We clean hospitals and offices under contract and want to disinfect rooms between uses without sending people in.
We need a self-driving floor robot: a wheeled base that carries a tower with a pulsed xenon lamp.

1. Volume: 200 a year. Factory cost up to €9,000 each, and up to €60,000 for all tooling.
2. Size: it turns on the spot within a circle of 650 mm, stands no taller than 1,950 mm, and weighs up to 100 kg ready to run.
3. Light: window centre 1.2 to 1.6 m above the floor, aimed in any direction round the robot. Flashes of at least 50 J, at least 1.5 a second.
4. Duty: an 8 hour shift on one charge, flashing for a quarter of the time and driving for another quarter.
5. Payload: the base carries 100 kg, tower included. Our other equipment bolts to M6 threads at 50 mm pitch, so the tower must come off.
6. Speed: at least 1.2 m/s with the tower alone, and 0.8 m/s with the full payload.
7. Ramps: it climbs wheelchair ramps of 1:12 and holds on them, also without power. One person must still be able to push a dead robot aside.
8. Emergency stop: within 0.75 m on a level floor, from any permitted speed.
9. Safety: flashing stops when someone moves in front of the lamp or the tower is opened for service, even after one fault. Stored charge then falls below 60 V within 2 s.
10. Charging: it uses our present docks, which give 28.8 V and 15 A. They mate with a three-blade socket, 56 x 40 mm, at the front of the robot, its centre 151 mm above the floor.
11. Service: our technicians change tyres, flash lamp and batteries on site with hand tools.
12. Environment: dry indoor floors, 10 to 35 °C.

# The design

## What the building asks of the base

I plan for 85 kg with the tower and 168 kg with the full payload (68 kg base plus 100 kg).

- A 1:12 ramp asks 85 × 9.81 / 12 = 69 N, or 137 N fully loaded. Rolling adds about 2%: 17 N or 33 N.
- Accelerating 85 kg at 1.5 m/s² takes 128 N.
- If the suspension bottoms, each drive wheel may carry half the laden robot, 824 N.
- Knocks at door sills are taken as 3 g. On 35.4 kg of batteries that is 1,040 N.

## Aiming without a moving head

| Choice | Taken | Weighed | Why it loses |
|---|---|---|---|
| Aim | turn the whole robot | pan joint in the tower | another drive and slip loop to pay for; the base turns anyway |
| Axle position | under the centre | at the rear, 185 mm back | the nose would sweep 279.5 + 185 = 465 mm, a 930 mm circle |
| Drive | motors in the wheels | geared motors beside them | about 120 mm of motor plus a 38 mm tyre exceeds the 129 mm between battery bay and skirt; filling the 650 mm circle adds (650 − 565) / 2 = 42 mm, which leaves 13 mm for a 24 mm carrier |
| Energy | two 12 V 55 Ah lead-acid batteries | lithium pack | dearer, and it gives up low ballast |
| Covers | thermoformed ABS | injection moulded | large steel moulds would take the tooling budget |

The base is round front and rear, with a radius of 279.5 mm and flattened sides 508 mm apart. With the skirt's screw heads it turns in about 565 mm. The lamp window sits at 1,430 mm in a fixed tower of 305 x 178 mm.

## Keeping two wheels on the floor

Four castors and two drive wheels make six contacts. With the castors 185 mm ahead of and behind the axle, the foot of a 1:12 ramp leaves a rigid centre wheel hanging 185 / 12 / 2 = 7.7 mm. So each wheel slides on two hardened posts, 12 mm down and 8 mm up.

Each of the four springs is compressed from 100 to 40 mm. At about 1.08 N/mm that gives 65 N. Four springs plus 7 kg of wheel modules load the tyres with about 330 N. At an assumed friction of 0.6 they grip with 200 N.

With one diagonal pair of castors carrying the laden robot, each takes (1,648 − 330) / 2 = 659 N. They are rated for 100 kg, or 981 N.

## Torque, brakes and axle

Climbing with the tower asks 69 + 17 = 86 N, or 2.6 N m a wheel at 60 mm radius. The motors give 6 N m rated and 9 N m peak. At 25 rad/s they drive at 1.5 m/s.

A gearless wheel rolls away without power, and shorted windings give no torque at standstill. Each wheel therefore has a spring-applied brake of 5 N m. Together they give 10 / 0.06 = 167 N, below the tyres' 200 N. A switch on the rear port panel lifts both so that the robot can be pushed; it needs 24 V from the batteries or at the dock socket.

The bottomed wheel puts 337 N on the outer bearing. That bends the C45 axle at its lead slot with 337 × 46 = 15.5 N m, about 36 MPa on some 430 mm³. Three times that at the slot's edge, 108 MPa, stays under C45's yield of about 305 MPa. The inner 6004 bearing carries 487 N, about a tenth of its static rating.

## A deck that serves other equipment

The deck is 6 mm aluminium, which gives an M6 thread six turns. The batteries leave through a hatch in it, and the tower's foot covers that hatch. With the tower off, these 236 x 240 mm lie open and have no threads; a cover plate tapped at the same pitch isn't in the model yet. Two dowels in unlike places let the tower fit one way round only.

Tower shell and service panel weigh about 7 kg in 2 mm aluminium. In steel they would add 14 kg high up and bring the robot to 99 kg.

## Making light and making it safe

A 330 µF capacitor at 600 V stores ½ × 330e-6 × 600² = 59 J. The 120 J/s charger refills it in 0.5 s, so the lamp flashes about 1.9 times a second, with a short pause for the tube to recover.

One interlock chain could fail unseen, so there are two. Each has its own emergency-stop contact, panel switch, window switch and motion-sensor contact. Either stops charger and trigger and empties the capacitor. A fan drives air past the tube, and a thermostat opens the second chain at 70 °C.

The window comes off from outside while the service panel is still shut, so the panel's switches alone would miss it. The two window switches hang under the lamp case. Their 16 mm plungers stand 5 mm deep in them and reach 4 + 2 + 5 = 11 mm forward, through the tower's shell, to a tab on the window's guard. Whether the guard comes off or the whole frame, the tab leaves both plungers.

## A slot too deep to form

The laser scanner looks out of a slot 75 mm deep but only 37 mm high at its back. One sheet cannot be drawn into that, so the white front is two shells that meet in the slot, with straps bonded behind the seam.

## Materials and processes at 200 a year

| Family | Material | Process | What it asks |
|---|---|---|---|
| Floor plate, bay walls, brackets | mild steel S235 | laser, press brake, zinc | flat blanks, pressed-in nuts |
| Tower, shelves, lamp case | aluminium 5052 | laser, press brake | constant bends, play for sliding in |
| Deck | aluminium 6061 | router, tapping jig | one flat set-up |
| Hub shell and cover, wheel rim | aluminium 6061 | turning | seats cut in one chucking |
| Wheel carriers | aluminium 6061 | milling | bush seats reamed together |
| Skirts, covers | ABS, 3 mm | thermoforming, trimming | both skirts share one tool |
| Tyres | TPU | moulded on the rim | keyed grooves |
| Seam straps, bezel | PA12 | powder printing | no tool |
| Capacitor shroud | clear PC | router, hot bending | simple bends |

Bought: motors, brakes, bearings, castors, batteries, computer, scanner, cameras, charger, capacitor and flash tube.

## Leads that move, and leads that part

Motor leads pass through the hollow axle and climb a groove in the carrier. A loop to the bay wall takes up the suspension's travel. Battery wires are AWG12. Power, with the control bus, and camera data enter the tower through opposite grommets and part at one plug pair and one USB coupler.

## Order of assembly and service

The chassis is joined first, then come wheel modules, electronics and batteries. Battery lugs are connected last, with the breaker open, before the deck goes on. The tower is completed on the bench and bolted down with eight M6 screws. Covers, wheel rims and skirts follow, and the service panel closes the tower last.

- **Tyres:** base on blocks, skirts off, six M4 screws a wheel. The motor stays put.
- **Batteries:** ten panel screws, eight tower screws, two plugs; then the battery leads, the clamp with its two rods, and the spacer, so that the front battery can slide back under the hatch.
- **Flash lamp:** service panel off first, which empties the capacitor. Then the guard and window come off, and the tube pulls out forward.

## Check against the brief

| Target | Verdict |
|---|---|
| 200 a year, cost and tooling | not costed; lead-acid batteries, folded sheet and formed covers serve it; parts and tools must be priced against €9,000 and €60,000 before release |
| 650 mm circle, 1,950 mm, 100 kg | met: about 565 mm, 1,731 mm with antenna, 85 kg estimated |
| Window height and aim | met: 1,430 mm, by turning |
| 50 J, 1.5 a second | met by calculation: 59 J, about 1.9 |
| 8 hours | to be tested, also at 10 °C, where the batteries give less; about 110 W average × 8 h = 880 Wh of 1,320 Wh |
| 100 kg, M6 at 50 mm | 100 kg met on level floors, with the load centred: at rest 659 N on castors rated for 981 N; threads missed over the hatch until it has a tapped cover |
| Speed | met: 1.5 m/s; held to 1 m/s fully loaded |
| 1:12 ramps | met with the tower alone; missed fully loaded: climbing asks 170 N, and grip at the ramp's foot is about 177 N, too little to start or stop with; the springs must be stiffer and the brakes stronger, both worked out so that the castors stay down with the tower alone |
| Holding and pushing without power | holding met at the assumed friction of 0.6: 167 N against 137 N; pushing met while the batteries can feed the brakes, missed with flat batteries unless 24 V is held to the dock socket; a small reserve battery, kept for the release switch alone, must lift the brakes then |
| Stop in 0.75 m | to be tested: 0.57 m with the tower, 0.50 m loaded from 1 m/s, plus the brakes' delay |
| Interlock, 60 V in 2 s | to be tested; panel and window each open a switch in both chains; about 1.5 s expected |
| Dock | met: three blades, 56 x 40 mm, centre at 151 mm; 15 A through a socket for 25 A |
| Service with hand tools | met: only screws, nuts and plugs to undo; the heaviest parts to lift out or off are a battery of 17.7 kg and the tower of about 17 kg; for tyres, a jack must raise the robot onto its blocks |
| Dry indoor use | dry floors met by plated, coated and plastic surfaces; 35 °C to be tested: the lamp's air may reach about 61 °C, and the thermostat opens at 70 °C |

Weak spots, open until the changes and tests named are done:

- The footprint is small for the height. A side push of about 35 N at the lamp lifts two castors, and about 100 N tips the robot. Wheels and castors must stand as far out as the 650 mm circle allows, lengthways too, with wheel travel to match (8 mm up serves castors to 8 × 2 × 12 = 192 mm from the axle), under a shorter tower with its window nearer 1.2 m. The push this withstands must be worked out with the stiffer springs, and tested before the covers' tools are ordered.
- The rigid 50 mm castors limit a loaded robot to sills of about 6 mm, and any sill to 0.6 m/s. At 3 g a castor may then take 3 × 659 = 1,977 N, twice its rating, so stronger castors are needed. What such a knock does to castors and floor plate under full payload is still to be tested, and the buyer must say how high the sills are.
- Payload adds no grip, because the castors carry it; the stiffer springs must supply it.
- Going down a ramp, stopping from full speed takes about 1 m. The controller holds it to 1.2 m/s on the ramps marked in its map: about 1 × (1.2 / 1.5)² = 0.64 m, plus the brakes' delay. Fully loaded, the 167 − 137 = 30 N to spare would take 168 × 1² / (2 × 30) = 2.8 m from 1 m/s, so even with stronger brakes that load needs a lower limit of its own.
- The motion sensor does not see a person who stands still. Each interlock chain must gain a presence sensor that does, its reach to be tested.

Not yet in the model that follows, and all needed before its release:

- for safety: wider and longer stance with its wheel travel, shorter tower with a lower window, presence sensors, a ramp speed limit for the full load
- for the brief: springs and brakes for loaded ramps, reserve battery, tapped hatch cover, stronger castors

design.py (build123d, millimetres) builds the pieces and their assembly, and ends with product, the parts list, where each made piece names the folder of its shop programs. Its other words: bodies: what moves as one, the first standing still; joins: how the copies of a body hold; joints: a tree, each at 0 in the pose drawn; holds_by: the pair that keeps a setting, or hand, or load; stops: copies that meet at the end of a range; rolls: how it runs on the floor; springs: their two ends; order: each copy with the way it comes from, and how far; show: about six seconds of the product at work; along: threaded on before the wire is fixed; bends: pressed aside as the other moves; carries: the load of its use; yearly: how many are made in a year; spec: the ratings, loads, sizes and flows of such a product; drives: what moves each axis; tools: tool points with their payload; harnesses: wires and cables with their ends, holds and runs, cut to length. Part 1 of 5:

FILE: design.py
"""SmartGuardUV: a two-wheeled warehouse base that carries a tower with a pulsed xenon lamp. The front looks toward -y."""
import math

from build123d import *


# ---------------------------------------------------------------- sizes: skin of the base
BASE_R = 279.5
HALF_WIDTH = 254
SIDE_DRAFT = 3  # the flattened sides lean in from the seam, for the forming tools
BLEND_R = 180  # between a side and the round front or rear
SKIN = 3  # wall of the formed covers
SEAM = 0.6
SKIRT_Z, BELT_Z, TONGUE_Z = 38, 222, 246  # the skirt's lower edge, upper edge and raised front
TONGUE_HALF = (139, 123)  # at its foot and its top
SKIRT_TUCK_R, SKIRT_TUCK_Z = 30, 60  # the skirt turns in below this height
DECK_TOP, DECK_T, DECK_INSET = 359, 6, 11
DECK_Z = DECK_TOP - DECK_T
RIM_R, RIM_TOP = 15, 359.5  # round edge of the white covers
SHOULDER_TURN, SHOULDER_LEAN, SHOULDER_OUT, SHOULDER_R = 22, 16, 237, 20  # the sloping facets of the rear cover
# scan slot: way round from the front, depth, heights of lower lip, floor, ceiling, brow and upper lip
SLOT_ROWS = [(0, 75, 260, 264, 301, 305, 326), (100, 72, 260, 264, 301, 305, 326), (200, 56, 260, 265, 300, 304, 325),
             (300, 21, 261, 270, 294, 302, 320), (350, 11, 263, 274, 290, 299, 313), (395, 5, 268, 277, 287, 294, 303), (425, 0, 273, 280, 286, 291, 297)]
SCANNER_Y, SCANNER_TOP, HOOD_HOLE, HOOD_WAY, HOOD_SILL = -235, 352, 58, 42, 265
BROW_Z, BROW_JOINT, GLUE_LINE = 293, 0.2, 0.06  # the slot is too deep to draw from one sheet: two shells meet in it
STRAP_LAP, STRAP_T, STRAP_WAY, STRAP_BOND = 14, 2.5, 60, 0.18  # straps behind that seam lap both shells
SILL_SCREW_INSET, SILL_W, SILL_REACH, SILL_LOW, STRUT_Z = 17, 24, (11, 29), 228, 254  # a screw in the slot's floor holds the lower shell on an angle and a strut
GRILLE_X, GRILLE_Z, GRILLE_PITCH, GRILLE_D = 57, 282, 6, 2.5  # air holes beside the scanner
BEZEL_HALF = [(106, 223), (87, 178), (63, 178), (63, 121)]  # x, z of the bezel's outline
BEZEL_CORNER, BEZEL_SILL, BEZEL_SLOT = 3.5, 8, (80, 4)
SKIRT_SCREW_Z, SKIRT_SCREW_WAY, SKIRT_HOLE = 83, 40, 5.5
SIDE_SCREW_Z, SIDE_SCREW_BACK = 205, 77  # the side screws lie this far from the seam
PORT_WINDOW, PORT_CORNER, PORT_Z = (156, 96), 8, 146
STOP_ALONG, STOP_Z, STOP_HOLE = 16, 324, 22.3  # IEC 60947-5-1 panel hole

# ---------------------------------------------------------------- sizes: chassis
SHEET, STOUT, TAB_PLAY = 2, 3, 1  # thickness and inner bend radius of the folded pieces, and of those that take knocks
FLOOR_Z, FLOOR_T, FLOOR_INSET = 70, 4, 9
FLOOR_TOP = FLOOR_Z + FLOOR_T
BAY_X, BAY_Y, FLANGE = 120, 148, 24  # half the inside of the battery bay, and the flanges round it
WALL_X, BULKHEAD_Y, WALL_END = BAY_X + SHEET, BAY_Y + SHEET, BAY_Y + FLANGE
BULKHEAD_TOP, TAB_X, TAB_W = 350, 50, 24
FLANGE_BOLT_X = 135
WAY_X, WAY_Z, GROMMET_HOLE, GROMMET_BORE = 84, 320, 40, 32  # cable ways through the bulkheads
POWER_Z, DATA_Z, TIE_STEPS = 334, 314, ((140, -90), (60, 0), (-60, 0), (-140, -90))  # two rows of tie bridges on the side walls: y, and drop
LEAD_TIE_Z, LEAD_TIE_Y, FRONT_TIE_XS, FRONT_TIE_Z = 192, 12, (-30, -62), 275
GRID, GRID_THREAD, GRID_R = 50, 6, 251  # the deck's tapped holes
FOOT_WAY = (75, 25)  # the tower's power passes here, its data opposite
HATCH, HATCH_Y, HATCH_CORNER = (236, 240), 68, 7  # the batteries come out through the deck, under the tower's foot
DOWELS_AT, DOWEL_D, DOWEL_L, DOWEL_SEAT = ((125, -75), (-135, 75)), 6, 12, 5.98  # unlike, so that the tower fits one way round
LUG_WAYS, LUG_INSET, LUG_W, LUG_H = ((80, 205, 415), (60, 130)), 22, 14, 15  # front, rear
SHOULDER_LUG_ALONG = (-3, 48)  # either side of the stop button
LAP, LAP_WAYS = (20, 30), (190, 320)  # tabs on the white covers that reach down behind the skirts
CASTOR_X, CASTOR_Y, CASTOR_D, CASTOR_W, CASTOR_TRAIL, CASTOR_PLATE, CASTOR_HOLES = 120, 185, 50, 20, 20, 60, 48
BATTERY, BATTERY_Y, BATTERY_POST = (229, 138, 208), 73.5, (88, 40)  # BCI group 22NF
BATTERY_TOP = FLOOR_TOP + SHEET + BATTERY[2]
BUFFER, BUFFER_RAMP, BUFFER_X, BUFFER_YS = (10, 170, 6), (20, 3), 100, (48, 105)  # rubber strips that leave the batteries 0.5 of play
SPACER_W, FUSE_REACH, FUSE_BAR_T, FUSE_H = 70, 28, 2, 12
CLAMP, ROD_X, ROD_L = (130, 50, 16), 45, 240
BRACKET_HOLES, SKIRT_SAG = (18, 29), 0.3  # the skirt curves away by SKIRT_SAG over a flat bracket
SIDE_W, SIDE_KNEE, SIDE_HEAD, SIDE_TOP_SCREW = 26, 228, 33, 51
SIDE_CRANK, SIDE_CRANK_ZS = 30, (125, 217)  # the side brackets stand astride the wheel's way out

# ---------------------------------------------------------------- sizes: wheel module, along the axle from its flange
WHEEL_D, TRACK, TREAD_W = 120, 375, 38
DROOP, BUMP = 12, 8
BUMP_STOP_BORE, BUMP_STOP_L, BUMP_STOP_SEAT = 13, 12, 8
AXLE_Z, FLANGE_X = WHEEL_D / 2, 148
PILOT_D, PILOT_L, AXLE_FLANGE_D, AXLE_FLANGE_T, AXLE_BOLT_R, AXLE_END = 20, 8, 46, 8, 17, 80
COLLAR_D, LEAD_BORE, LEAD_DEPTH, LEAD_SLOT, LEAD_SLOT_AT = 25, 10, 34, (11, 8), 31.5
BIG_BEARING, BIG_AT = (20, 27, 42, 12), 11  # 6004: bore, inner ring, outside, width
SMALL_BEARING, SMALL_AT = (17, 22.8, 35, 10), 67  # 6003
BIG_CLIP, SMALL_CLIP = (19, 1.2), (16.2, 1)  # DIN 471: groove diameter, thickness
BORE_CLIP, CLIP_BOSS = (44.5, 1.75), 4  # DIN 472
BIG_END, SMALL_END = BIG_AT + BIG_BEARING[3], SMALL_AT + SMALL_BEARING[3]
KEY, KEY_AT, KEY_DEPTH = (20, 5), 52, 3  # DIN 6885 A
STATOR_D, STATOR_SEAT, STACK = 83, 38, (28, 62)
TOOTH_W, COIL_HALF, COIL_HEAD = 6.5, [(4.5, 27.5), (6.5, 38.5)], 3  # a coil's half width and radius, at its foot and its top
WHEEL_RIM_D, WHEEL_SEAT, WHEEL_PLAY, WHEEL_WEB, WHEEL_EYE, WHEEL_BOLT_R = 110, 106, 0.1, 3, 66, 41  # the tread's rim slides off the motor, outward
RING_D, HUB_D, HUB_SPLIT, HUB_COVER_T, HUB_FACE, HUB_END = 96, WHEEL_SEAT - WHEEL_PLAY, 20, 4, 75, 85
HUB_SCREW, HUB_SCREW_R, HUB_THREAD, SPIGOT_PLAY = 2.5, 50.5, 7.5, 0.08
WAVE_H = 1.7  # the wave washer's working height
STATOR_END = SMALL_AT - WAVE_H - SMALL_CLIP[1]
END_CAP, MANDREL_THREAD = (28, 4), 12  # the rotor goes over the stator on a mandrel, screwed into the axle's end
TYRE_KEY, TYRE_KEY_PITCH = (4, 0.6), 14
ENCODER_BORE, ENCODER_D, ENCODER_W, ENCODER_GAP = 38, 50, 2, 0.6
BRAKE_D, BRAKE_L, BRAKE_BOLT_R, BRAKE_THREAD, BRAKE_ROOM = 86, 18, 30, 7.5, 1
DISC_D, DISC_AT, DISC_T, DISC_AIR = 76, 14, 2, 0.1
BOSS_D, BOSS_FLATS = 52, 47  # the hub cover's hexagon, on which the brake disc slides
CARRIER_T, CARRIER_HALF, CARRIER_TOP, SADDLE_HALF, SADDLE_Z, NECK_HALF = 24, 62, 160, 34, 130, 28
GROOVE_W, GROOVE_DEPTH, GROOVE_TIE_Z = 10, 13, 118
POST_X, POST_Y, POST_D, POST_COLLAR, POST_FOOT = FLANGE_X - CARRIER_T / 2, 48, 12, 18, 9
POST_PLAY = 0.1  # in the bushes: the brake warms the aluminium carrier, which grows between its two posts
BUSH_D, BUSH_L = 16, 20  # r7 in an H7 seat, drawn at its nominal size
RUNNING, SLIDING, TIGHT = 0.04, 0.02, 0.03  # play of turned and of ground seats; the P7 bearing seats in aluminium stay tight to 80 C
SPRING_WIRE, SPRING_D, SPRING_COILS, SPRING_FREE, SPRING_L = 1.8, 24, 9, 100, 40  # 65 N as fitted, and still 52 N at full droop
BLOCK, BLOCK_Z, BLOCK_HOLES = (30, 44, 16), CARRIER_TOP + SPRING_L, 28
BLOCK_BORE, BLOCK_CLEAR = 8, 6  # wide holes: each post finds its place from the bushes before its head is clamped

# ---------------------------------------------------------------- sizes: electrics of the base
BOARD_T, BOARD_EDGE, BOARD_CORNER, BOARD_SPAN, STANDOFF_L = 1.6, 5, 3, 150, 8
MAIN_BOARD, MAIN_Z, JACK_AT = (190, 100), 228, (62, -39)
MOTOR_BOARD, MOTOR_Z, SPREADER_T, SPREADER_HOLES = (110, 76), 263, 3, 126
GAP_PAD, GAP_PAD_AT = (64, 22), (-8, -6)  # under the bridge's transistors
DOCK_HOLES, BREAKER_HOLES, COUPLER_L = 42, 42, 30
COMPUTER, COMPUTER_Z, COMPUTER_HOLES = (150, 100, 46), 135, (166, 70)
COMPUTER_PORTS = {"main board": -62, "service": -42, "scanner": -22, "upper camera": 0, "lower camera": 22, "supply": 55}
PORTS_OUT, ANTENNA_OUT = 24, 34
SHIELD_Y, SHIELD_W, SHIELD_ZS, SHIELD_NECK = -196, 76, (258, 311), 32
NOSE_Y, NOSE_W, NOSE_TOP = -240, 124, 174
PANEL_Y, PANEL_W, PANEL_TOP = 258, 176, 203
PANEL_FAN, PANEL_BREAKER, PANEL_BUTTON, PANEL_PORT = (34, 0), (-24, 0), (-58, 3), (-58, -28)
PANEL_RELEASE, PANEL_FUSE, BUTTON_D, BUTTON_L, FUSE_HOLDER_D = (-58, 31), (-24, 37), 16, 26, 12
FAN_SIZE, FAN_T, FAN_HOLES, FAN_BORE, FAN_HUB = 80, 25, 71.5, 76.4, 35
SCANNER_W, SCANNER_H, SCANNER_MOUNT_Z, SCANNER_PLUGS = 60, 86, 330, (12, -185, 334)
SPEAKER_W, SPEAKER_DEEP, SPEAKER_HOLES, SPEAKER_FLANGE, SPEAKER_X, SPEAKER_STANDOFF = 40, 18, 33, 0.8, 60, 25

# ---------------------------------------------------------------- sizes: front fittings and tower
CAMERA, CAMERA_HOLES = (90, 25, 25), 45
LOW_CAMERA_Y, LOW_CAMERA_Z, LOW_CAMERA_TILT, CAMERA_POCKET = -269, 200, 20, (124, 31)
DOCK, DOCK_Z = (56, 40, 33), 151
FOOT = (344, 250, 3)
FOOT_TAIL = (248, 212)  # width and end of the foot's tail, which shuts the deck's hatch
TOWER_W, TOWER_D, TOWER_TOP = 305, 178, 1710
TOWER_Z, FACE_Y, INSIDE_X = DECK_TOP + FOOT[2], -TOWER_D / 2, TOWER_W / 2 - SHEET
LOW_SHELF, MID_SHELF, SHELF_FLANGE, SHELF_Y = 506, 1107, 70, (-83, 78)
SHELF_PLAY, SHELF_RIVET_HOLE = 0.5, 4.3  # a side, for coat and bends; the rivets draw the long flanges home
RIVET_Y, RIVET_DROPS, CAP_RIVET_Y = -16, (20, 39, 58), 28
VENT_Y, VENT_ZS, VENT_SLOT, VENT_PITCH = 24, (535, 1601), (72, 5), 10
LAMP_Z, FRAME, FRAME_T, FRAME_HOLES = 1430, 105, 6, 90
GUARD, GUARD_T, GUARD_HOLES, QUARTZ, QUARTZ_T, APERTURE, LAMP_CORNER = 77, 1, 66, 58, 2, 54, 3.5
GUARD_TAB, WINDOW_SWITCH_XS, PLUNGER_HOLE = (60, 77), (20, -20), 7  # the tab's width, and its reach below the window's middle
SENSOR_X, SENSOR_D, WARNING_X, WARNING_D = 71, 16, 91, 12
CAMERA_Z = 1307
AERIAL_Y, AERIAL_Z, AERIAL_OUT, AERIAL_L = -50, 1653, 11, 78
TRAY_Z, TRAY_HOLES = 1198, (232, 101)
# inside and back of the tower
LAMP_OPENING, LAMP_DEPTH, HOOD_HALF, HOOD_SPAN = 70, 30, 56, (-62, 175)
CASE_HALF, CASE_SPAN = HOOD_HALF + SHEET, (HOOD_SPAN[0] - SHEET, HOOD_SPAN[1])  # the hood's edges meet the flat of the case's back
CASE_INLET, HOOD_DEPTH, LAMP_FAN_T, SEAL_W, SEAL_T = (64, 26), 95, 38, 96, 10  # the fan squeezes its seal by 3
REFLECTOR_BACK, REFLECTOR_FLAP, REFLECTOR_ANGLE, REFLECTOR_T, REFLECTOR_SLOT = 38, 32.5, 75, 0.5, (34, 18)  # its mouth is as wide as the aperture
BAFFLE_T, BAFFLE_TAB, BAFFLE_TAB_X = 5, 14, 36
HOOD_GROMMET, LINK_Z, BOND_Z = (7, 10, 14), 1487, 1495  # bore, groove and lips
TUBE_D, TUBE_LEGS, TUBE_DROP, TUBE_OUT, TUBE_SEAT, HOLDER = 6, 14, 9, 17, 10, (40, 32, 14)  # 12 of air round the trigger band
BUSHING_D, BUSHING_HOLE, BUSHING_H, TURRET_H, TRIGGER_Y, TRIGGER_PIN = 9.6, 10, 8, 10, 4, 1.5
LAMP_BOARD, LAMP_BOARD_Z, LAMP_STANDOFF = (100, 100), 1547, 16  # 12 of air under the trigger coil's pins
THERMOSTAT_AT, THERMOSTAT_HOLES, THERMOSTAT_EAR, THERMOSTAT_CAP, THERMOSTAT_BACK = (-12, 44), 28, 0.7, (16, 11), 4
INTERFACE_BOARD, INTERFACE_AT = (120, 70), (15, 38)
CONVERTER, CONVERTER_AT, CONVERTER_HOLES = (160, 72, 36), (-35, -42), (176, 50)
CHARGER, CHARGER_HOLES = (127, 76, 38), (143, 56)
CAPACITOR_AT, CAPACITOR_D, CAPACITOR_H, CAPACITOR_POSTS, CAPACITOR_BUSHING, CAPACITOR_STUD_L = (-32, 30), 76, 120, 32, 5, 16
DUMP_BOARD, SHROUD_HALF, SHROUD_H, SHROUD_FOOT, SHROUD_FLAP = (74, 74), 43, 170, 16, 75
CHOKE_AT, CHOKE_D, CHOKE_H = (60, 8), 56, 32
SWITCH_XS, SWITCH_Y, FEED_AT, COUPLER_AT, RISER_AT = (105, 65), 66, (112, 40), (-100, 38), (118, -50)
SWITCH_HOLES, SWITCH_H, SENSOR_L = 22, 11, 22
GASKET_T, GASKET_SET, RUBBER_T, RUBBER_SET = 1.5, 1, 1, 0.9
QUARTZ_SEAT = GUARD_T + QUARTZ_T + 2 * GASKET_SET
RJ45, USB_A, INLET = (11.9, 6.9, 13), (12.5, 5.1, 9), (10.2, 5.6, 8)  # mouths of IEC 60603-7 and USB sockets, and of a 5.08 header
MOUNT_ZS = (610, 750, 890, 1020, 1150, 1260, 1400, 1530)
PANEL_SCREW_X, PANEL_SCREW_ZS = 138, range(386, 1700, 325)
KEYHOLE_D, KEYHOLE_DROP, HANDLE_Z, HANDLE_HOLES, HANDLE_OUT, HANDLE_D = 9, 9, 1200, 96, 30, 8

CLEAR = {2.5: 2.9, 3: 3.4, 4: 4.5, 5: 5.5, 6: 6.6}  # ISO 273, medium
PRESS_NUT = {3: (4.2, 6.3, 1.5), 4: (5.4, 7.9, 2), 5: (6.4, 8.7, 2), 6: (8.7, 11, 4)}  # hole, body, height
STANDOFF_D, RIVET_HOLE, SUNK_HEAD, WASHER_T, STUD_PAD, STUD_L = 4.2, 4.1, 2.24, 3, 3, 10

# ---------------------------------------------------------------- helpers
SIDES = (1, -1)
STANDING, HANGING = (Align.CENTER, Align.CENTER, Align.MIN), (Align.CENTER, Align.CENTER, Align.MAX)
DOWN, FORWARD = Rot(180, 0, 0), Rot(90, 0, 0)  # where z points; on upright faces y points up
LEFT, BACK, RIGHT = (Rot(Z=turn) * FORWARD for turn in (90, 180, 270))
HALVES = (Location(), Rot(Z=180))  # the right side is the left side turned round


def sin(degrees):
    return math.sin(math.radians(degrees))


def cos(degrees):
    return math.cos(math.radians(degrees))


def tan(degrees):
    return math.tan(math.radians(degrees))


def mirrored(half):
    return [*half, *[(-x, y) for x, y in half[::-1]]]


def pattern(place, wide, high=0, z=0):
    """Two or four places about a place."""
    return [place * Pos(x, y, z) for x in sorted({-wide / 2, wide / 2}) for y in sorted({-high / 2, high / 2})]


def both(places):
    return [half * place for half in HALVES for place in places]


def behind(places, grip):
    """Where the nuts of these screws sit."""
    return [place * Pos(0, 0, -grip) * DOWN for place in places]


def pierce(places, d, reach=9):
    """Holes through the piece that is being built."""
    with Locations(*places):
        Cylinder(d / 2, 2 * reach, mode=Mode.SUBTRACT)


def profile(*corners):
    """A half section (radius, z) to revolve about z."""
    return Plane.XZ * Face(Wire.make_polygon(corners))


def folded(*corners, t=SHEET):
    """The section of a bent sheet: the corners lie on one face, and the metal is to their left."""
    near = [Vector(c) for c in corners]
    ways = [(b - a).normalized() for a, b in zip(near, near[1:])]
    lefts = [Vector(-w.Y, w.X) for w in ways]
    far = [c + (p + q) * (t / (1 + p.dot(q))) for c, p, q in zip(near, lefts[:1] + lefts, lefts + lefts[-1:])]
    with BuildSketch() as section:
        Polygon(*[(p.X, p.Y) for p in near + far[::-1]], align=None)
        for a, b, before, after in zip(near[1:], far[1:], ways, ways[1:]):
            for corner, radius in zip((a, b), (2 * t, t) if before.cross(after).Z > 0 else (t, 2 * t)):
                fillet(section.vertices().sort_by_distance(corner)[0], radius)
    return section.sketch


def fan_grille():
    with BuildSketch() as grille:
        for y in range(-32, 33, 8):
            with Locations((0, y)):
                SlotOverall(round(2 * math.sqrt((FAN_BORE / 2) ** 2 - y * y)) - 2, 5.5)
    return grille.sketch


def board_holes(place, size, z=BOARD_T):
    """At the corners, and half way along a long board."""
    wide, high = (side - 2 * BOARD_EDGE for side in size)
    return pattern(place, wide, high, z) + pattern(place, 0, high, z) * (wide > BOARD_SPAN)


# ---------------------------------------------------------------- places of units; z points away from what carries them
HUB = Pos(FLANGE_X, 0, AXLE_Z) * LEFT
POSTS = [Pos(POST_X, side * POST_Y) for side in SIDES]
CASTORS = [Pos(x * CASTOR_X, y * CASTOR_Y, FLOOR_Z) * Rot(Z=-90) for y in (-1, 1) for x in SIDES]
BATTERIES = both([Pos(0, -BATTERY_Y, FLOOR_TOP + SHEET)])
BUFFERS = [Pos(0, 0, FLOOR_TOP + SHEET) * place for side in SIDES
           for place in both([Pos(side * BUFFER_X, BAY_Y) * FORWARD, *[Pos(BAY_X, side * y) * RIGHT for y in BUFFER_YS]])]
SPEAKER = Pos(SPEAKER_X, -BAY_Y - SPEAKER_STANDOFF, GRILLE_Z) * FORWARD
SPREADER = Pos(WALL_X, 0, MOTOR_Z) * LEFT
MOTOR_BOARD_PLACE = SPREADER * Pos(0, 0, STANDOFF_L)
MAIN_BOARD_PLACE = Pos(0, BAY_Y + STANDOFF_L, MAIN_Z) * BACK
COMPUTER_PLACE = Pos(0, -BULKHEAD_Y, COMPUTER_Z) * FORWARD
DOCK_PLACE = Pos(0, NOSE_Y, DOCK_Z) * FORWARD
LOW_CAMERA = Pos(0, LOW_CAMERA_Y, LOW_CAMERA_Z) * Rot(90 - LOW_CAMERA_TILT, 0, 0) * Pos(0, 0, -CAMERA[2])
PANEL = Pos(0, PANEL_Y, PORT_Z) * BACK
BASE_FAN, BREAKER = (PANEL * Pos(*at, -SHEET) * DOWN for at in (PANEL_FAN, PANEL_BREAKER))
BUTTON, SERVICE_PORT, RELEASE, RELEASE_FUSE = (PANEL * Pos(*at) for at in (PANEL_BUTTON, PANEL_PORT, PANEL_RELEASE, PANEL_FUSE))
SCANNER_BRACKETS = [Pos(0, 0, SCANNER_MOUNT_Z) * Rot(Y=turn) for turn in (0, 180)]
FRONT_WAYS = [Pos(-WAY_X, -BULKHEAD_Y, WAY_Z) * FORWARD]
REAR_WAYS = [Pos(side * WAY_X, BULKHEAD_Y, WAY_Z) * BACK for side in SIDES]
POWER_TIES, DATA_TIES = ([Pos(WALL_X, y, z + drop) * LEFT for y, drop in TIE_STEPS] for z in (POWER_Z, DATA_Z))  # the wires run along x
LEAD_TIES = [Pos(WALL_X, -side * LEAD_TIE_Y, LEAD_TIE_Z) * LEFT * Rot(Z=90) for side in SIDES]
FRONT_TIES = [Pos(x, -BULKHEAD_Y, FRONT_TIE_Z) * FORWARD * Rot(Z=90) for x in FRONT_TIE_XS]
FOOT_WAYS = both([Pos(*FOOT_WAY, TOWER_Z)])
DOWELS = [Pos(x, y, DECK_Z) for x, y in DOWELS_AT]
LAMP = Pos(0, FACE_Y, LAMP_Z) * FORWARD
LAMP_BACK = LAMP * Pos(0, 0, -SHEET - LAMP_DEPTH)
SENSOR, WARNING = LAMP * Pos(SENSOR_X, 0), LAMP * Pos(WARNING_X, 0)
LAMP_BOARD_PLACE = Pos(0, LAMP_BACK.position.Y + LAMP_STANDOFF, LAMP_BOARD_Z) * BACK
CASE_BACK = Pos(0, LAMP_BACK.position.Y + SHEET, LAMP_Z) * BACK
THERMOSTAT = CASE_BACK * Pos(*THERMOSTAT_AT) * Rot(Z=90)
AERIAL = Pos(-TOWER_W / 2, AERIAL_Y, AERIAL_Z) * RIGHT
TRAY_Y = FACE_Y + CAMERA[2]
HIGH_CAMERA = Pos(0, TRAY_Y, CAMERA_Z) * FORWARD
CHARGER_PLACE = Pos(0, TRAY_Y + SHEET, TRAY_Z) * BACK
CONVERTER_PLACE, FEED_WAY, COUPLER = (Pos(*at, LOW_SHELF) for at in (CONVERTER_AT, FEED_AT, COUPLER_AT))
INTERFACE_PLACE = Pos(*INTERFACE_AT, LOW_SHELF - SHEET + STANDOFF_L)
CAPACITOR, CHOKE = (Pos(*at, MID_SHELF) for at in (CAPACITOR_AT, CHOKE_AT))
SWITCHES = [Pos(x, SWITCH_Y, MID_SHELF) for x in SWITCH_XS]
WINDOW_SWITCHES = [Pos(x, FACE_Y + 16, LAMP_Z + CASE_SPAN[0]) * DOWN for x in WINDOW_SWITCH_XS]  # they hang under the lamp case
WINDOW_PLUNGERS = [LAMP * Pos(x, CASE_SPAN[0] - SWITCH_H / 2, FRAME_T - GUARD_T) * DOWN for x in WINDOW_SWITCH_XS]  # from the guard's tab inward
RISERS = [Pos(side * RISER_AT[0], RISER_AT[1], MID_SHELF) for side in SIDES]
TIE_MOUNTS = [*[("Tower shell-1", Pos(side * INSIDE_X, RISER_AT[1], z) * facing) for side, facing, zs in ((1, RIGHT, MOUNT_ZS[:-1]), (-1, LEFT, MOUNT_ZS)) for z in zs],
              ("Floor plate-1", Pos(-30, BULKHEAD_Y + 30, FLOOR_TOP) * Rot(Z=90))]
BAY_TIES = [Pos(BAY_X, side * 100, DATA_Z + 2) * RIGHT for side in SIDES]
EARTH_STUDS = [("Rear bulkhead-1", Pos(0, BULKHEAD_Y, WAY_Z) * BACK), *[("Foot plate-1", Pos(x, 64, TOWER_Z)) for x in (86, -62, 118)],
               ("Service panel-1", Pos(10, -FACE_Y - SHEET, TOWER_Z + 90) * FORWARD), ("Lamp case-1", Pos(CASE_HALF, FACE_Y + SHEET + LAMP_DEPTH / 2, BOND_Z) * LEFT)]
CASE_TIES = [*[LAMP_BACK * Pos(side * 33, 30, -SHEET) * DOWN * Rot(Z=90) for side in SIDES], CASE_BACK * Pos(-36, LINK_Z - LAMP_Z)]
BAFFLES = [LAMP_BACK * half for half in HALVES]
HOOD_WAYS = [Pos(x, CASE_BACK.position.Y + HOOD_GROMMET[2] / 2, z) * facing  # x points away from the case
             for x, z, facing in ((HOOD_HALF, LAMP_Z + 5, LEFT), (HOOD_HALF, LINK_Z, LEFT), (0, LAMP_Z + HOOD_SPAN[0], DOWN * Rot(Z=-90)))]
TRAY_TIE = Pos(0, TRAY_Y + SHEET, CAMERA_Z - 22) * BACK * Rot(Z=90)
FILTER = Pos(0, -FACE_Y, LAMP_Z) * BACK
FAN_SEAL, HANDLE = FILTER * Pos(0, 0, -SHEET) * DOWN, Pos(0, -FACE_Y, HANDLE_Z) * BACK
TOWER_FAN = CASE_BACK * Pos(0, 0, HOOD_DEPTH + SHEET)

# ---------------------------------------------------------------- places of screws, under their heads; z points to the driver
CASTOR_BOLTS = [p for castor in CASTORS for p in pattern(castor * DOWN, CASTOR_HOLES, CASTOR_HOLES, SHEET)]
WALL_BOLTS = [Pos(FLANGE_BOLT_X, side * y, FLOOR_Z) * DOWN for side in SIDES for y in (86, 124)]
POST_BOLTS = [post * Pos(0, 0, FLOOR_Z) * DOWN for post in POSTS]
POST_SCREWS = [post * Pos(0, 0, BLOCK_Z + BLOCK[2]) for post in POSTS]
CORNER_SCREWS = [Pos(WALL_X, side * (WALL_END - 10), z) * LEFT for side in SIDES for z in (100, 285)]
BLOCK_SCREWS = [p for side in SIDES for p in pattern(Pos(WALL_X, side * POST_Y, BLOCK_Z + BLOCK[2] / 2) * LEFT, BLOCK_HOLES, 0, BLOCK[0])]
DECK_SCREWS = [Pos(FLANGE_BOLT_X, y * GRID, DECK_TOP) for y in (-3, 3)]  # clear of the tower's foot
SPREADER_SCREWS = pattern(SPREADER, SPREADER_HOLES, 0, SPREADER_T)
HUB_SCREWS = [Rot(Z=turn) * Pos(HUB_SCREW_R, 0, HUB_SPLIT - HUB_COVER_T) * DOWN for turn in range(0, 360, 45)]
WHEEL_SCREWS = [Rot(Z=turn) * Pos(WHEEL_BOLT_R, 0, HUB_FACE + WHEEL_WEB) for turn in range(0, 360, 60)]
AXLE_SCREWS = [Rot(Z=turn) * Pos(AXLE_BOLT_R, 0, 6 - CARRIER_T) * DOWN for turn in range(45, 360, 90)]
BRAKE_SCREWS = [Rot(Z=turn) * Pos(BRAKE_BOLT_R, 0, 5 - CARRIER_T) * DOWN for turn in range(45, 360, 90)]
SPEAKER_SCREWS = pattern(SPEAKER, SPEAKER_HOLES, SPEAKER_HOLES, SPEAKER_FLANGE)
RODS = pattern(Location(), 2 * ROD_X)
COMPUTER_SCREWS = pattern(COMPUTER_PLACE, *COMPUTER_HOLES, SHEET)
NOSE_SCREWS = pattern(Pos(0, NOSE_Y + 16, FLOOR_Z) * DOWN, 90)
PANEL_FOOT_SCREWS = pattern(Pos(0, PANEL_Y - 16, FLOOR_Z) * DOWN, 120)
BEZEL_SCREWS = pattern(DOCK_PLACE * DOWN, 104, 28, STOUT)
DOCK_SCREWS = pattern(DOCK_PLACE * DOWN, DOCK_HOLES, 0, STOUT)
LOW_CAMERA_SCREWS, HIGH_CAMERA_SCREWS = (pattern(camera * DOWN, CAMERA_HOLES, 0, wall) for camera, wall in ((LOW_CAMERA, SKIN), (HIGH_CAMERA, SHEET)))
BREAKER_SCREWS = pattern(BREAKER * DOWN, 0, BREAKER_HOLES, SHEET)
BASE_FAN_SCREWS = pattern(BASE_FAN * DOWN, FAN_HOLES, FAN_HOLES, SHEET)
SCANNER_SCREWS = pattern(Pos(SCANNER_W / 2 + SHEET, SCANNER_Y + 10) * LEFT, 24)
SCANNER_FOOT_SCREWS = pattern(Pos(46, -BAY_Y) * BACK, 0, 18)
FOOT_BOLTS = [Pos(side * x * GRID, y * GRID, TOWER_Z) for x, y in ((1, -2), (3, -2), (3, 2), (2, 4)) for side in SIDES]
FRAME_SCREWS = pattern(LAMP, FRAME_HOLES, FRAME_HOLES, FRAME_T)
GUARD_SCREWS = pattern(LAMP, GUARD_HOLES, GUARD_HOLES, FRAME_T)
CASE_SCREWS = pattern(LAMP_BACK * DOWN, FRAME_HOLES, FRAME_HOLES, SHEET)
HOLDER_SCREWS, TUBE_HOLES, TRIGGER = pattern(Pos(0, 10), 26, 0, REFLECTOR_T), pattern(Pos(0, -TUBE_DROP), TUBE_LEGS), Pos(0, TRIGGER_Y)
TRAY_SCREWS = pattern(Pos(0, FACE_Y, TRAY_Z) * FORWARD, *TRAY_HOLES)
CHARGER_SCREWS, CONVERTER_SCREWS = pattern(CHARGER_PLACE, *CHARGER_HOLES, SHEET), pattern(CONVERTER_PLACE, *CONVERTER_HOLES, SHEET)
CHOKE_SCREWS = [CHOKE * Pos(0, 0, CHOKE_H - 3)]
SWITCH_SCREWS, WINDOW_SWITCH_SCREWS = ([p for switch in switches for p in pattern(switch, SWITCH_HOLES, 0, SWITCH_H)] for switches in (SWITCHES, WINDOW_SWITCHES))
SERVICE_SCREWS = [Pos(side * PANEL_SCREW_X, -FACE_Y, z) * BACK for side in SIDES for z in PANEL_SCREW_ZS]
FILTER_SCREWS = pattern(FILTER, FAN_HOLES, FAN_HOLES, 3)
TOWER_FAN_SCREWS = pattern(TOWER_FAN * DOWN, FAN_HOLES, FAN_HOLES, SHEET)
HOOD_SCREWS = pattern(TOWER_FAN, FRAME_HOLES, FRAME_HOLES)
THERMOSTAT_SCREWS = pattern(THERMOSTAT, THERMOSTAT_HOLES, 0, THERMOSTAT_EAR)
SHROUD_SCREWS = pattern(Location(), 2 * SHROUD_HALF + SHROUD_FOOT + SHEET, 50, SHEET)
HANDLE_SCREWS = pattern(HANDLE * DOWN, HANDLE_HOLES, 0, SHEET)
SKIRT_BRACKET_SCREWS = [Pos(0, y, FLOOR_Z - SHEET) * DOWN for y in BRACKET_HOLES]
SIDE_BRACKET_SCREWS, SIDE_DECK_SCREW = pattern(SKIRT_BRACKET_SCREWS[0], SIDE_W / 2, 0, STOUT - SHEET), Pos(0, SIDE_TOP_SCREW, DECK_TOP)
SHIELD_SCREWS = pattern(Pos(0, -BAY_Y, SHIELD_ZS[1] - 14) * BACK, SHIELD_NECK / 2)
STRUT_SCREWS = pattern(Pos(0, -BAY_Y, STRUT_Z + 19) * BACK, 0, 12)
ANGLE_SCREW = Pos(0, SILL_REACH[1] - SHEET - BASE_R, SILL_LOW + 9) * FORWARD


def rivets(top):
    spots = [(RIVET_Y, top - drop) for drop in RIVET_DROPS] + [(CAP_RIVET_Y, top - RIVET_DROPS[1])] * (top == TOWER_TOP)
    return [Pos(side * TOWER_W / 2, y, z) * facing for side, facing in ((1, LEFT), (-1, RIGHT)) for y, z in spots]


def earth_studs(host):
    return [place for copy, place in EARTH_STUDS if copy == host]


def corner_screws(end):
    return [place for place in both(CORNER_SCREWS) if place.position.Y * end > 0]


# ---------------------------------------------------------------- skin of the base
BLEND_TURN = math.degrees(math.acos((HALF_WIDTH * cos(SIDE_DRAFT) - BLEND_R) / (BASE_R - BLEND_R)))
FRONT_TURN = 90 - SIDE_DRAFT - BLEND_TURN
FRONT_WAY, BLEND_WAY = BASE_R * math.radians(FRONT_TURN), BLEND_R * math.radians(BLEND_TURN)
SEAM_WAY = FRONT_WAY + BLEND_WAY + (BASE_R - BLEND_R) * sin(BLEND_TURN) + HALF_WIDTH * sin(SIDE_DRAFT)


def station(way, rear=False):
    """A place on the base's outline, so far round from the middle of the front or rear: +y points inward, z = 0 is the floor."""
    side, way = math.copysign(1, way), abs(way)
    first, second = math.degrees(min(way, FRONT_WAY) / BASE_R), math.degrees(min(max(way - FRONT_WAY, 0), BLEND_WAY) / BLEND_R)
    return Rot(Z=180 * rear + side * first) * Pos(0, BLEND_R - BASE_R) * Rot(Z=side * second) * Pos(side * max(way - FRONT_WAY - BLEND_WAY, 0), -BLEND_R)


def plan(inset):
    """The base's outline from above, drawn in by inset."""
    wide, far = HALF_WIDTH - inset / cos(SIDE_DRAFT), BASE_R + 20
    narrow = wide - far * tan(SIDE_DRAFT)
    with BuildSketch() as outline:
        Circle(BASE_R - inset)
        Polygon((wide, 0), (narrow, far), (-narrow, far), (-wide, 0), (-narrow, -far), (narrow, -far), align=None, mode=Mode.INTERSECT)
        fillet([v for v in outline.vertices() if abs(v.Y) > 1], BLEND_R - inset)
    return outline.sketch


def shoulder(side=1, z=RIM_TOP):
    """The plane of a sloping shoulder, with its origin at height z."""
    out = Vector(side * cos(SHOULDER_TURN), sin(SHOULDER_TURN))
    return Plane(out * (SHOULDER_OUT + (RIM_TOP - z) * tan(SHOULDER_LEAN)) + Vector(0, 0, z), (-out.Y, out.X, 0), out * cos(SHOULDER_LEAN) + Vector(0, 0, sin(SHOULDER_LEAN)))


STOP_PLACE = shoulder(1, STOP_Z).location * Pos(STOP_ALONG, 0)
SHOULDER_EDGE = SHOULDER_OUT - RIM_R * tan(45 - SHOULDER_LEAN / 2) + RIM_R  # where an upright wall would stand under the same rim


def tongue(grow):
    """The raised front of the skirt, seen from the front."""
    foot, top = TONGUE_HALF
    with BuildSketch() as outline:
        Polygon(*mirrored([(BASE_R, 0), (BASE_R, BELT_Z + grow), (foot + grow, BELT_Z + grow), (top + grow, TONGUE_Z + grow)]), align=None)
        fillet([v for v in outline.vertices() if abs(v.X) < BASE_R - 1], 5)
    return outline.sketch


def bezel_outline(grow=0):
    with BuildSketch() as outline:
        Polygon(*mirrored(BEZEL_HALF[::-1]), align=None)
        fillet(outline.vertices(), BEZEL_CORNER)
        if grow:
            offset(amount=grow)
    return outline.sketch


def skirt_body(inset, top):
    """The front half of the skirt as a solid."""
    with BuildPart() as body:
        with BuildSketch(Plane.XY.offset(SKIRT_TUCK_Z - SKIRT_TUCK_R + inset)):
            add(plan(inset))
            split(bisect_by=Plane.XZ)
        extrude(amount=top - SKIRT_TUCK_Z + SKIRT_TUCK_R - inset)
        fillet([e for e in body.edges().group_by(Axis.Z)[0] if e.center().Y < -1], SKIRT_TUCK_R - inset)
    return body.part


def skirt_screws(rear=False):
    """Places of one skirt's screws on its outer face; z points outward."""
    spots = [(SKIRT_SCREW_WAY, SKIRT_SCREW_Z), (SEAM_WAY - SIDE_SCREW_BACK, SKIRT_SCREW_Z), (SEAM_WAY - SIDE_SCREW_BACK, SIDE_SCREW_Z)]
    return [station(side * way, rear) * Pos(0, 0, z) * FORWARD for way, z in spots for side in SIDES]


def skirt_shell(top):
    with BuildPart() as shell:
        add(skirt_body(0, top))
        add(skirt_body(SKIN, top + 1), mode=Mode.SUBTRACT)
        split(bisect_by=Plane.XY.offset(SKIRT_Z))
        split(bisect_by=Plane.XZ.offset(SEAM / 2))
        with Locations(*skirt_screws()):
            Cylinder(SKIRT_HOLE / 2, 4 * SKIN, mode=Mode.SUBTRACT)
    return shell.part


def make_front_skirt():
    with BuildPart() as skirt:
        add(skirt_shell(TONGUE_Z + 1))
        extrude(Plane.XZ * tongue(0), amount=BASE_R + 1, mode=Mode.INTERSECT)
        extrude(Plane.XZ * bezel_outline(SEAM), amount=BASE_R + 1, mode=Mode.SUBTRACT)
    return skirt.part


def make_rear_skirt():
    """Formed on the front skirt's tool, and turned round in the robot."""
    with BuildPart() as skirt:
        add(skirt_shell(BELT_Z))
        with BuildSketch(Plane.XZ), Locations((0, PORT_Z)):  # window for the port panel
            RectangleRounded(*PORT_WINDOW, PORT_CORNER)
        extrude(amount=BASE_R + 1, mode=Mode.SUBTRACT)
    return skirt.part


def slot_row(way):
    """Depth and heights of the scan slot, eased between its rows."""
    def between(at):
        at = min(abs(at), SLOT_ROWS[-1][0])
        a, b = next((a, b) for a, b in zip(SLOT_ROWS, SLOT_ROWS[1:]) if at <= b[0])
        return [u + (v - u) * (at - a[0]) / (b[0] - a[0]) for u, v in zip(a[1:], b[1:])]
    ease = min(25, max(SLOT_ROWS[-1][0] - abs(way), 0) / 3)
    return [sum(values) / 3 for values in zip(between(way - ease), between(way), between(way + ease))]


def cover_rib(way, wall, low):
    """The upright section of the front cover's face, from height low over the slot to the rim, drawn in by wall."""
    depth, lip, floor, ceiling, brow, upper = slot_row(way)
    brow_in = depth * 17 / (depth + 22)
    slant = (slot_row(way + 1)[0] - slot_row(way - 1)[0]) / 2 * BLEND_R / (BLEND_R - depth)
    depth += wall * (math.hypot(1, slant) - 1)  # the wall keeps its thickness where the slot runs out
    corners = [Vector(0, y, z) for y, z in ((0, low), (0, lip), (depth, floor), (depth, ceiling), (brow_in, brow), (0, upper), (0, RIM_TOP - RIM_R))]
    legs = [b - a for a, b in zip(corners, corners[1:])]
    inward = [Vector(0, leg.Z, -leg.Y).normalized() for leg in legs]
    edges, last = [], corners[0] + inward[0] * wall
    for corner, a, b, p, q in zip(corners[1:], legs, legs[1:], inward, inward[1:]):
        before, after = (leg / math.hypot(leg.length / 11, 2.3) for leg in (a, b))
        start, end = corner - before + p * wall, corner + after + q * wall
        edges += [Edge.make_line(last, start), Edge.make_bezier(start, corner + (p + q) * (wall / (1 + p.dot(q))), end)]
        last = end
    rim = [Vector(0, RIM_R - (RIM_R - wall) * cos(turn), RIM_TOP - RIM_R + (RIM_R - wall) * sin(turn)) for turn in (0, 40, 80)]
    return edges + [Edge.make_line(last, rim[0]), Edge.make_three_point_arc(*rim)]


def cover_loft(section, count=41):
    """A solid through upright sections all round the front, to just behind the seam."""
    ways = [(SEAM_WAY + 12) * (2 * k / (count - 1) - 1) for k in range(count)]
    return Solid.make_loft([station(way) * section(way) for way in ways])


def cover_wall(way):
    outer, inner = cover_rib(way, 0, BELT_Z - 1), cover_rib(way, SKIN, BELT_Z - 1)
    return Wire([*outer, Edge.make_line(outer[-1] @ 1, inner[-1] @ 1), *inner[::-1], Edge.make_line(inner[0] @ 0, outer[0] @ 0)])


def deck_outline(grow=0):
    """Round at the front, and tapering between the shoulders to the rear."""
    with BuildSketch() as outline:
        add(plan(DECK_INSET - grow))
        for turn in (SHOULDER_TURN, 180 - SHOULDER_TURN):
            with Locations(Rot(Z=turn) * Pos(SHOULDER_EDGE - DECK_INSET + grow, 0)):
                Rectangle(100, 2 * BASE_R, align=(Align.MIN, Align.CENTER), mode=Mode.SUBTRACT)
        fillet([v for v in outline.vertices() if v.Y > 150], 25 + grow)
    return outline.sketch


def grille_holes():
    return [(side * (GRILLE_X + GRILLE_PITCH * i), GRILLE_Z + GRILLE_PITCH * k) for side in SIDES for i in range(-3, 4) for k in (-1, 0, 1)]


def hood_opening():
    # open behind the scanner's hood, so that the cover slides off forward
    with BuildSketch() as opening, Locations((0, SCANNER_Y + HOOD_WAY / 2)):
        SlotCenterToCenter(HOOD_WAY, HOOD_HOLE, rotation=90)
    return opening.sketch


def front_shell(keep):
    """The white front, above or below its seam."""
    with BuildPart() as cover:
        add(cover_loft(cover_wall), clean=False)
        split(bisect_by=Plane.XZ.offset(SEAM / 2))
        extrude(Plane.XZ * tongue(SEAM), amount=BASE_R + 1, mode=Mode.SUBTRACT)
        extrude(Plane.XY.offset(DECK_Z) * deck_outline(SEAM), amount=2 * DECK_T, mode=Mode.SUBTRACT)
        extrude(Plane.XY.offset(HOOD_SILL) * hood_opening(), amount=52, mode=Mode.SUBTRACT)
        split(bisect_by=Plane.XY.offset(BROW_Z + BROW_JOINT * (keep == Keep.TOP)), keep=keep)
    return cover.part


def make_front_brow():
    return front_shell(Keep.TOP)


SLOT_DEEP, SLOT_LIP, SLOT_FLOOR = slot_row(0)[:3]
SILL = Pos(0, -BASE_R, SLOT_LIP) * Rot(X=math.degrees(math.atan2(SLOT_FLOOR - SLOT_LIP, SLOT_DEEP)))  # the slot's floor at the nose
SILL_SCREW = SILL * Pos(0, SILL_SCREW_INSET)


def make_front_cover():
    with BuildPart() as cover:
        add(front_shell(Keep.BOTTOM), clean=False)
        with BuildSketch(Plane.XZ), Locations(*grille_holes()):
            Circle(GRILLE_D / 2)
        extrude(amount=BASE_R, mode=Mode.SUBTRACT)
        pierce([SILL_SCREW], CLEAR[4], 2 * SKIN)
    return cover.part


def strap_section(way):
    """A band on the white front's inner face, as far below the seam as above it."""
    rib = Wire(cover_rib(way, SKIN + STRAP_BOND, BELT_Z))
    seam = rib.param_at_point(rib.closest_points(Edge.make_line((0, -1, BROW_Z), (0, BASE_R, BROW_Z)))[0])
    spots = [seam + STRAP_LAP * k / 6 / rib.length for k in range(-6, 7)]
    face, back = (Edge.make_spline([rib @ u + (rib % u).cross(Axis.X.direction) * t for u in spots], parameters=list(range(len(spots)))) for t in (0, STRAP_T))
    return Wire([face, Edge.make_line(face @ 1, back @ 1), back, Edge.make_line(back @ 0, face @ 0)])


def make_seam_strap():
    with BuildPart() as strap:
        add(cover_loft(strap_section), clean=False)
        split(bisect_by=Plane(station(STRAP_WAY) * LEFT))
        split(bisect_by=Plane.XZ.offset(SKIN))
        with BuildSketch(Plane.XZ), Locations(*grille_holes()):
            Circle(GRILLE_D / 2 + 0.4)
        extrude(amount=BASE_R, mode=Mode.SUBTRACT)
    return strap.part


def make_mirrored_seam_strap():
    with BuildPart() as strap:
        add(make_seam_strap(), clean=False)
        mirror(about=Plane.YZ, mode=Mode.REPLACE)
    return strap.part


def make_sill_angle():
    tip, heel = SILL_REACH
    (_, y, z), top = (SILL * Pos(0, tip, -SKIN)).position, (SILL * Pos(0, heel, -SKIN)).position.Z
    with BuildPart() as angle:
        extrude(Plane.YZ * folded((heel - BASE_R, SILL_LOW), (heel - BASE_R, top), (y, z)), amount=SILL_W / 2, both=True)
        pierce([SILL_SCREW], PRESS_NUT[4][0])
        pierce([ANGLE_SCREW], CLEAR[4] + 0.5)
    return angle.part


def make_sill_strut():
    # takes a knock on the nose to the front bulkhead
    front = SILL_REACH[1] - BASE_R
    with BuildPart() as strut:
        section = folded((-BULKHEAD_Y - STOUT, STRUT_Z + 32), (-BULKHEAD_Y - STOUT, STRUT_Z), (front, STRUT_Z), (front, SILL_LOW), t=STOUT)
        extrude(Plane.YZ * section, amount=SILL_W / 2, both=True)
        pierce([ANGLE_SCREW, *STRUT_SCREWS], PRESS_NUT[4][0])
    return strut.part

def rear_cover_body(inset, low):
    """The rear cover as a solid: half a drum with two sloping shoulders and a round rim."""
    with BuildPart() as body:
        with BuildSketch(Plane.XY.offset(low)):
            add(plan(inset))
            split(bisect_by=Plane.XZ, keep=Keep.BOTTOM)
        extrude(amount=RIM_TOP - inset - low)
        for side in SIDES:
            split(bisect_by=shoulder(side).offset(-inset), keep=Keep.BOTTOM)
        facets = [f for f in body.faces().filter_by(GeomType.PLANE) if 0.1 < f.normal_at().Z < 0.9]
        fillet([e for f in facets for e in f.edges() if e.center().Z < RIM_TOP - inset - 1], SHOULDER_R - inset)
        fillet([e for e in body.edges().group_by(Axis.Z)[-1] if e.center().Y > 0.01], RIM_R - inset)
    return body.part


def make_rear_cover():
    with BuildPart() as cover:
        add(rear_cover_body(0, BELT_Z + SEAM))
        add(rear_cover_body(SKIN, BELT_Z), mode=Mode.SUBTRACT)
        split(bisect_by=Plane.XZ.offset(-SEAM / 2), keep=Keep.BOTTOM)
        extrude(Plane.XY.offset(DECK_Z) * deck_outline(SEAM), amount=2 * DECK_T, mode=Mode.SUBTRACT)
        with Locations(STOP_PLACE):
            Cylinder(STOP_HOLE / 2, 4 * SKIN, mode=Mode.SUBTRACT)
    return cover.part


SKIRT_BRACKETS, SIDE_BRACKETS = ([station(side * way, rear) for rear in (False, True) for side in SIDES] for way in (SKIRT_SCREW_WAY, SEAM_WAY - SIDE_SCREW_BACK))
BRACKET_SCREWS = [b * s for b in SKIRT_BRACKETS for s in SKIRT_BRACKET_SCREWS] + [b * s for b in SIDE_BRACKETS for s in SIDE_BRACKET_SCREWS]
SIDE_DECK_SCREWS = [bracket * Pos(side * SIDE_CRANK, 0) * SIDE_DECK_SCREW for bracket, side in zip(SIDE_BRACKETS, 2 * SIDES)]
TOP_SCREWS = both(DECK_SCREWS) + SIDE_DECK_SCREWS
LUGS = [station(side * way, rear) * Pos(0, LUG_INSET, DECK_Z) for rear, ways in enumerate(LUG_WAYS) for way in ways for side in SIDES]
SHOULDER_LUGS = [Rot(Z=side * (90 + SHOULDER_TURN)) * Pos(side * along, LUG_INSET - SHOULDER_EDGE, DECK_Z) for along in SHOULDER_LUG_ALONG for side in SIDES]
LUG_SCREWS = [lug * Pos(0, 0, DECK_T) for lug in LUGS + SHOULDER_LUGS]
FRONT_LUGS = 2 * len(LUG_WAYS[0])
LAP_SAGS = [LAP[0] ** 2 / 8 / (radius - SKIN) for radius in (BASE_R, BLEND_R)]  # of a flat tab in the round wall
LAPS = [station(side * way, rear) * Pos(0, SKIN + sag, BELT_Z + 4) * BACK for rear in (False, True) for way, sag in zip(LAP_WAYS, LAP_SAGS) for side in SIDES]


def make_cover_lug():
    # glued under the rim of a white cover
    inset = SKIN + GLUE_LINE
    with BuildPart() as lug:
        with Locations((0, BASE_R - LUG_INSET, -LUG_H)):
            Cone(BASE_R - inset, BASE_R - inset - 0.2, RIM_TOP - inset - DECK_Z + LUG_H, align=STANDING)
        fillet(lug.edges().sort_by(Axis.Z)[-1], RIM_R - inset)
        with BuildSketch(Plane.XY.offset(-LUG_H)), Locations((0, -LUG_INSET / 2)):
            RectangleRounded(LUG_W, LUG_INSET + 12, 2)
        extrude(amount=LUG_H, taper=1, mode=Mode.INTERSECT)
        with BuildSketch(Plane.XY.offset(-LUG_H)), Locations((0, -10.5)):  # cored to an even wall
            RectangleRounded(LUG_W - 6, 10, 1.5)
        extrude(amount=LUG_H - 3, taper=1, mode=Mode.SUBTRACT)
        with BuildSketch(Plane.XY.offset(-LUG_H)):
            RectangleRounded(LUG_W - 6, 6, 1.5)
        extrude(amount=LUG_H - 9, taper=1, mode=Mode.SUBTRACT)
        Cylinder(2.5, 7, align=HANGING, mode=Mode.SUBTRACT)
    return lug.part


def make_shoulder_lug():
    # glued under the rim of a sloping shoulder
    inset = SKIN + GLUE_LINE
    top = RIM_TOP - inset - DECK_Z
    wall = lambda z: (SHOULDER_EDGE - LUG_INSET - SHOULDER_OUT + inset / cos(SHOULDER_LEAN) - (RIM_TOP - DECK_Z - z) * tan(SHOULDER_LEAN), z)
    with BuildPart() as lug:
        with BuildSketch(Plane.YZ) as section:
            Polygon(wall(top), wall(-LUG_H), (6, -LUG_H), (6, top), align=None)
            fillet(section.vertices().group_by(Axis.Y)[-1].sort_by(Axis.X)[0], RIM_R - inset)
            split(bisect_by=Plane.XZ)
        extrude(amount=LUG_W / 2, both=True)
        Cylinder(2.5, 7, align=HANGING, mode=Mode.SUBTRACT)
    return lug.part


def make_cover_tab():
    return make_slab(*LAP, SKIN, 4)


def make_bezel():
    (top_x, top), (waist_x, waist), (low_x, _), (_, low) = BEZEL_HALF
    with BuildPart() as flange:  # closes the gap behind the skirt
        extrude(Plane.XZ.offset(200) * bezel_outline(3), amount=100)
        Cylinder(BASE_R - SKIN - SEAM, 2 * DECK_TOP, mode=Mode.INTERSECT)
    with BuildPart() as scoop:
        with BuildSketch(Plane.XZ.offset(200)) as outline:
            Polygon(*mirrored([(waist_x - 1.5, waist + 2), (top_x - 3, top - 2)]), align=None)
            fillet(outline.vertices(), 2)
        extrude(amount=100)
        with Locations((0, 0, waist)):
            Cone(BASE_R - 1, BASE_R - 7, top - waist, align=STANDING, mode=Mode.SUBTRACT)
    with BuildPart() as recess:
        with BuildSketch(Plane.XZ.offset(200)), Locations((0, (waist + low) / 2)):
            RectangleRounded(2 * low_x - 4, waist - low - 4, 2)
        extrude(amount=100)
        Cylinder(BASE_R - 4, 2 * DECK_TOP, mode=Mode.SUBTRACT)
        with Locations((0, 0, low + 1)):  # its sloping sill
            Cone(BASE_R + 1, BASE_R - 5, 1.5 * BEZEL_SILL, align=STANDING, mode=Mode.SUBTRACT)
    pocket = Plane(LOW_CAMERA * Pos(0, 2))
    with BuildPart() as bezel:
        extrude(Plane.XZ.offset(200) * bezel_outline(), amount=100)
        add(flange.part)
        revolve(profile((0, 0), (BASE_R - 6, 0), (BASE_R - 6, (waist + top) / 2), (BASE_R - 9, top), (BASE_R - 9, DECK_TOP), (0, DECK_TOP)), mode=Mode.SUBTRACT)
        with BuildSketch(pocket.offset(-SKIN)):  # the camera's cradle
            RectangleRounded(CAMERA_POCKET[0] + 4, CAMERA_POCKET[1] + 4, 8)
        extrude(amount=CAMERA[2] - 5)
        with BuildPart(mode=Mode.ADD):
            with BuildSketch(pocket):
                RectangleRounded(CAMERA_POCKET[0] + 4, CAMERA_POCKET[1] + 4, 8)
            extrude(amount=50)
            with BuildSketch(Plane(DOCK_PLACE)):  # the connector's tunnel and four screw bosses
                RectangleRounded(DOCK[0] + 5, DOCK[1] + 5, 4)
                with Locations(*[(p.position.X, p.position.Z - DOCK_Z) for p in BEZEL_SCREWS]):
                    Circle(5)
            extrude(amount=50)
            Cylinder(BASE_R - 5, 2 * DECK_TOP, mode=Mode.INTERSECT)
        Cylinder(BASE_R, 2 * DECK_TOP, mode=Mode.INTERSECT)
        add([scoop.part, recess.part], mode=Mode.SUBTRACT)
        with BuildSketch(pocket):
            RectangleRounded(*CAMERA_POCKET, 6)
        with BuildSketch(Plane(DOCK_PLACE)):
            RectangleRounded(DOCK[0] + 1, DOCK[1] + 1, 2)
        extrude(amount=50, mode=Mode.SUBTRACT)
        with Locations(LOW_CAMERA * Pos(-CAMERA_POCKET[0] / 2, 0, 6)):  # way for the camera's plug
            Box(12, 16, 10, mode=Mode.SUBTRACT)
        with BuildSketch(pocket.offset(-SKIN)), Locations((0, (CAMERA_POCKET[1] - BEZEL_SLOT[1]) / 2)):  # air slot over the camera
            RectangleRounded(*BEZEL_SLOT, 1)
        extrude(amount=SKIN, mode=Mode.SUBTRACT)
        pierce(LOW_CAMERA_SCREWS, CLEAR[3])
        pierce(BEZEL_SCREWS, 5, 11)
    return bezel.part


# ---------------------------------------------------------------- chassis
def grid_holes():
    spots = [(i * GRID, k * GRID) for k in range(-5, 6) for i in range(-5, 6)[::1 if k % 2 else -1]]
    return [(x, y) for x, y in spots if math.hypot(x, y) < GRID_R and abs(x) * cos(SHOULDER_TURN) + y * sin(SHOULDER_TURN) < SHOULDER_OUT - 20
            and (abs(x) > HATCH[0] / 2 or abs(y - HATCH_Y) > HATCH[1] / 2) and all(math.dist((x, y, DECK_TOP), tuple(screw.position)) > 12 for screw in TOP_SCREWS)]


def hatch_outline():
    with BuildSketch() as outline, Locations((0, HATCH_Y)):
        RectangleRounded(*HATCH, HATCH_CORNER)
    return outline.sketch


def make_deck():
    with BuildPart() as deck:
        extrude(Plane.XY.offset(DECK_Z) * deck_outline(), amount=DECK_T)
        pierce([Pos(x, y, DECK_TOP) for x, y in grid_holes()], GRID_THREAD)
        extrude(Plane.XY.offset(DECK_Z) * hatch_outline(), amount=DECK_T, mode=Mode.SUBTRACT)
        pierce(DOWELS, DOWEL_SEAT)
        for size, screws in ((5, TOP_SCREWS), (4, LUG_SCREWS)):
            with Locations(*screws):
                CounterSinkHole(CLEAR[size] / 2, SUNK_HEAD * size / 2, counter_sink_angle=90)
    return deck.part


def make_floor_plate():
    with BuildPart() as plate:
        with BuildSketch(Plane.XY.offset(FLOOR_Z)):
            add(plan(FLOOR_INSET))
            with BuildSketch(mode=Mode.SUBTRACT) as wells:  # open to the sides, where the rims come off
                for x0, x1, half in ((WALL_X, TRACK / 2, NECK_HALF + 6), (FLANGE_X - 2, TRACK / 2, BRAKE_D / 2 + 3), (FLANGE_X + 6, HALF_WIDTH, AXLE_Z + 3)):
                    with Locations(*both([Pos((x0 + x1) / 2, 0)])):
                        Rectangle(x1 - x0, 2 * half)
                fillet(wells.vertices(), 3)
            with GridLocations(2 * TAB_X, 2 * BAY_Y + SHEET, 2, 2):  # slots for the bulkheads' tabs
                Rectangle(TAB_W + TAB_PLAY, FLOOR_T, mode=Mode.SUBTRACT)
        extrude(amount=FLOOR_T)
        pierce(CASTOR_BOLTS + [rod * Pos(0, 0, FLOOR_Z) for rod in RODS], PRESS_NUT[6][0])
        pierce(both(WALL_BOLTS), CLEAR[6] + 0.9)  # the walls close onto the bulkheads
        pierce(both(POST_BOLTS), POST_FOOT)
        pierce(NOSE_SCREWS + PANEL_FOOT_SCREWS, CLEAR[4])
        pierce(BRACKET_SCREWS, 4)
    return plate.part


def tie_slots(places):
    """Pairs of slots that leave a bridge along x for a cable tie."""
    with Locations(*[slot for place in places for slot in pattern(place, 0, 8)]):
        Box(6, 2.5, 3 * SHEET, mode=Mode.SUBTRACT)
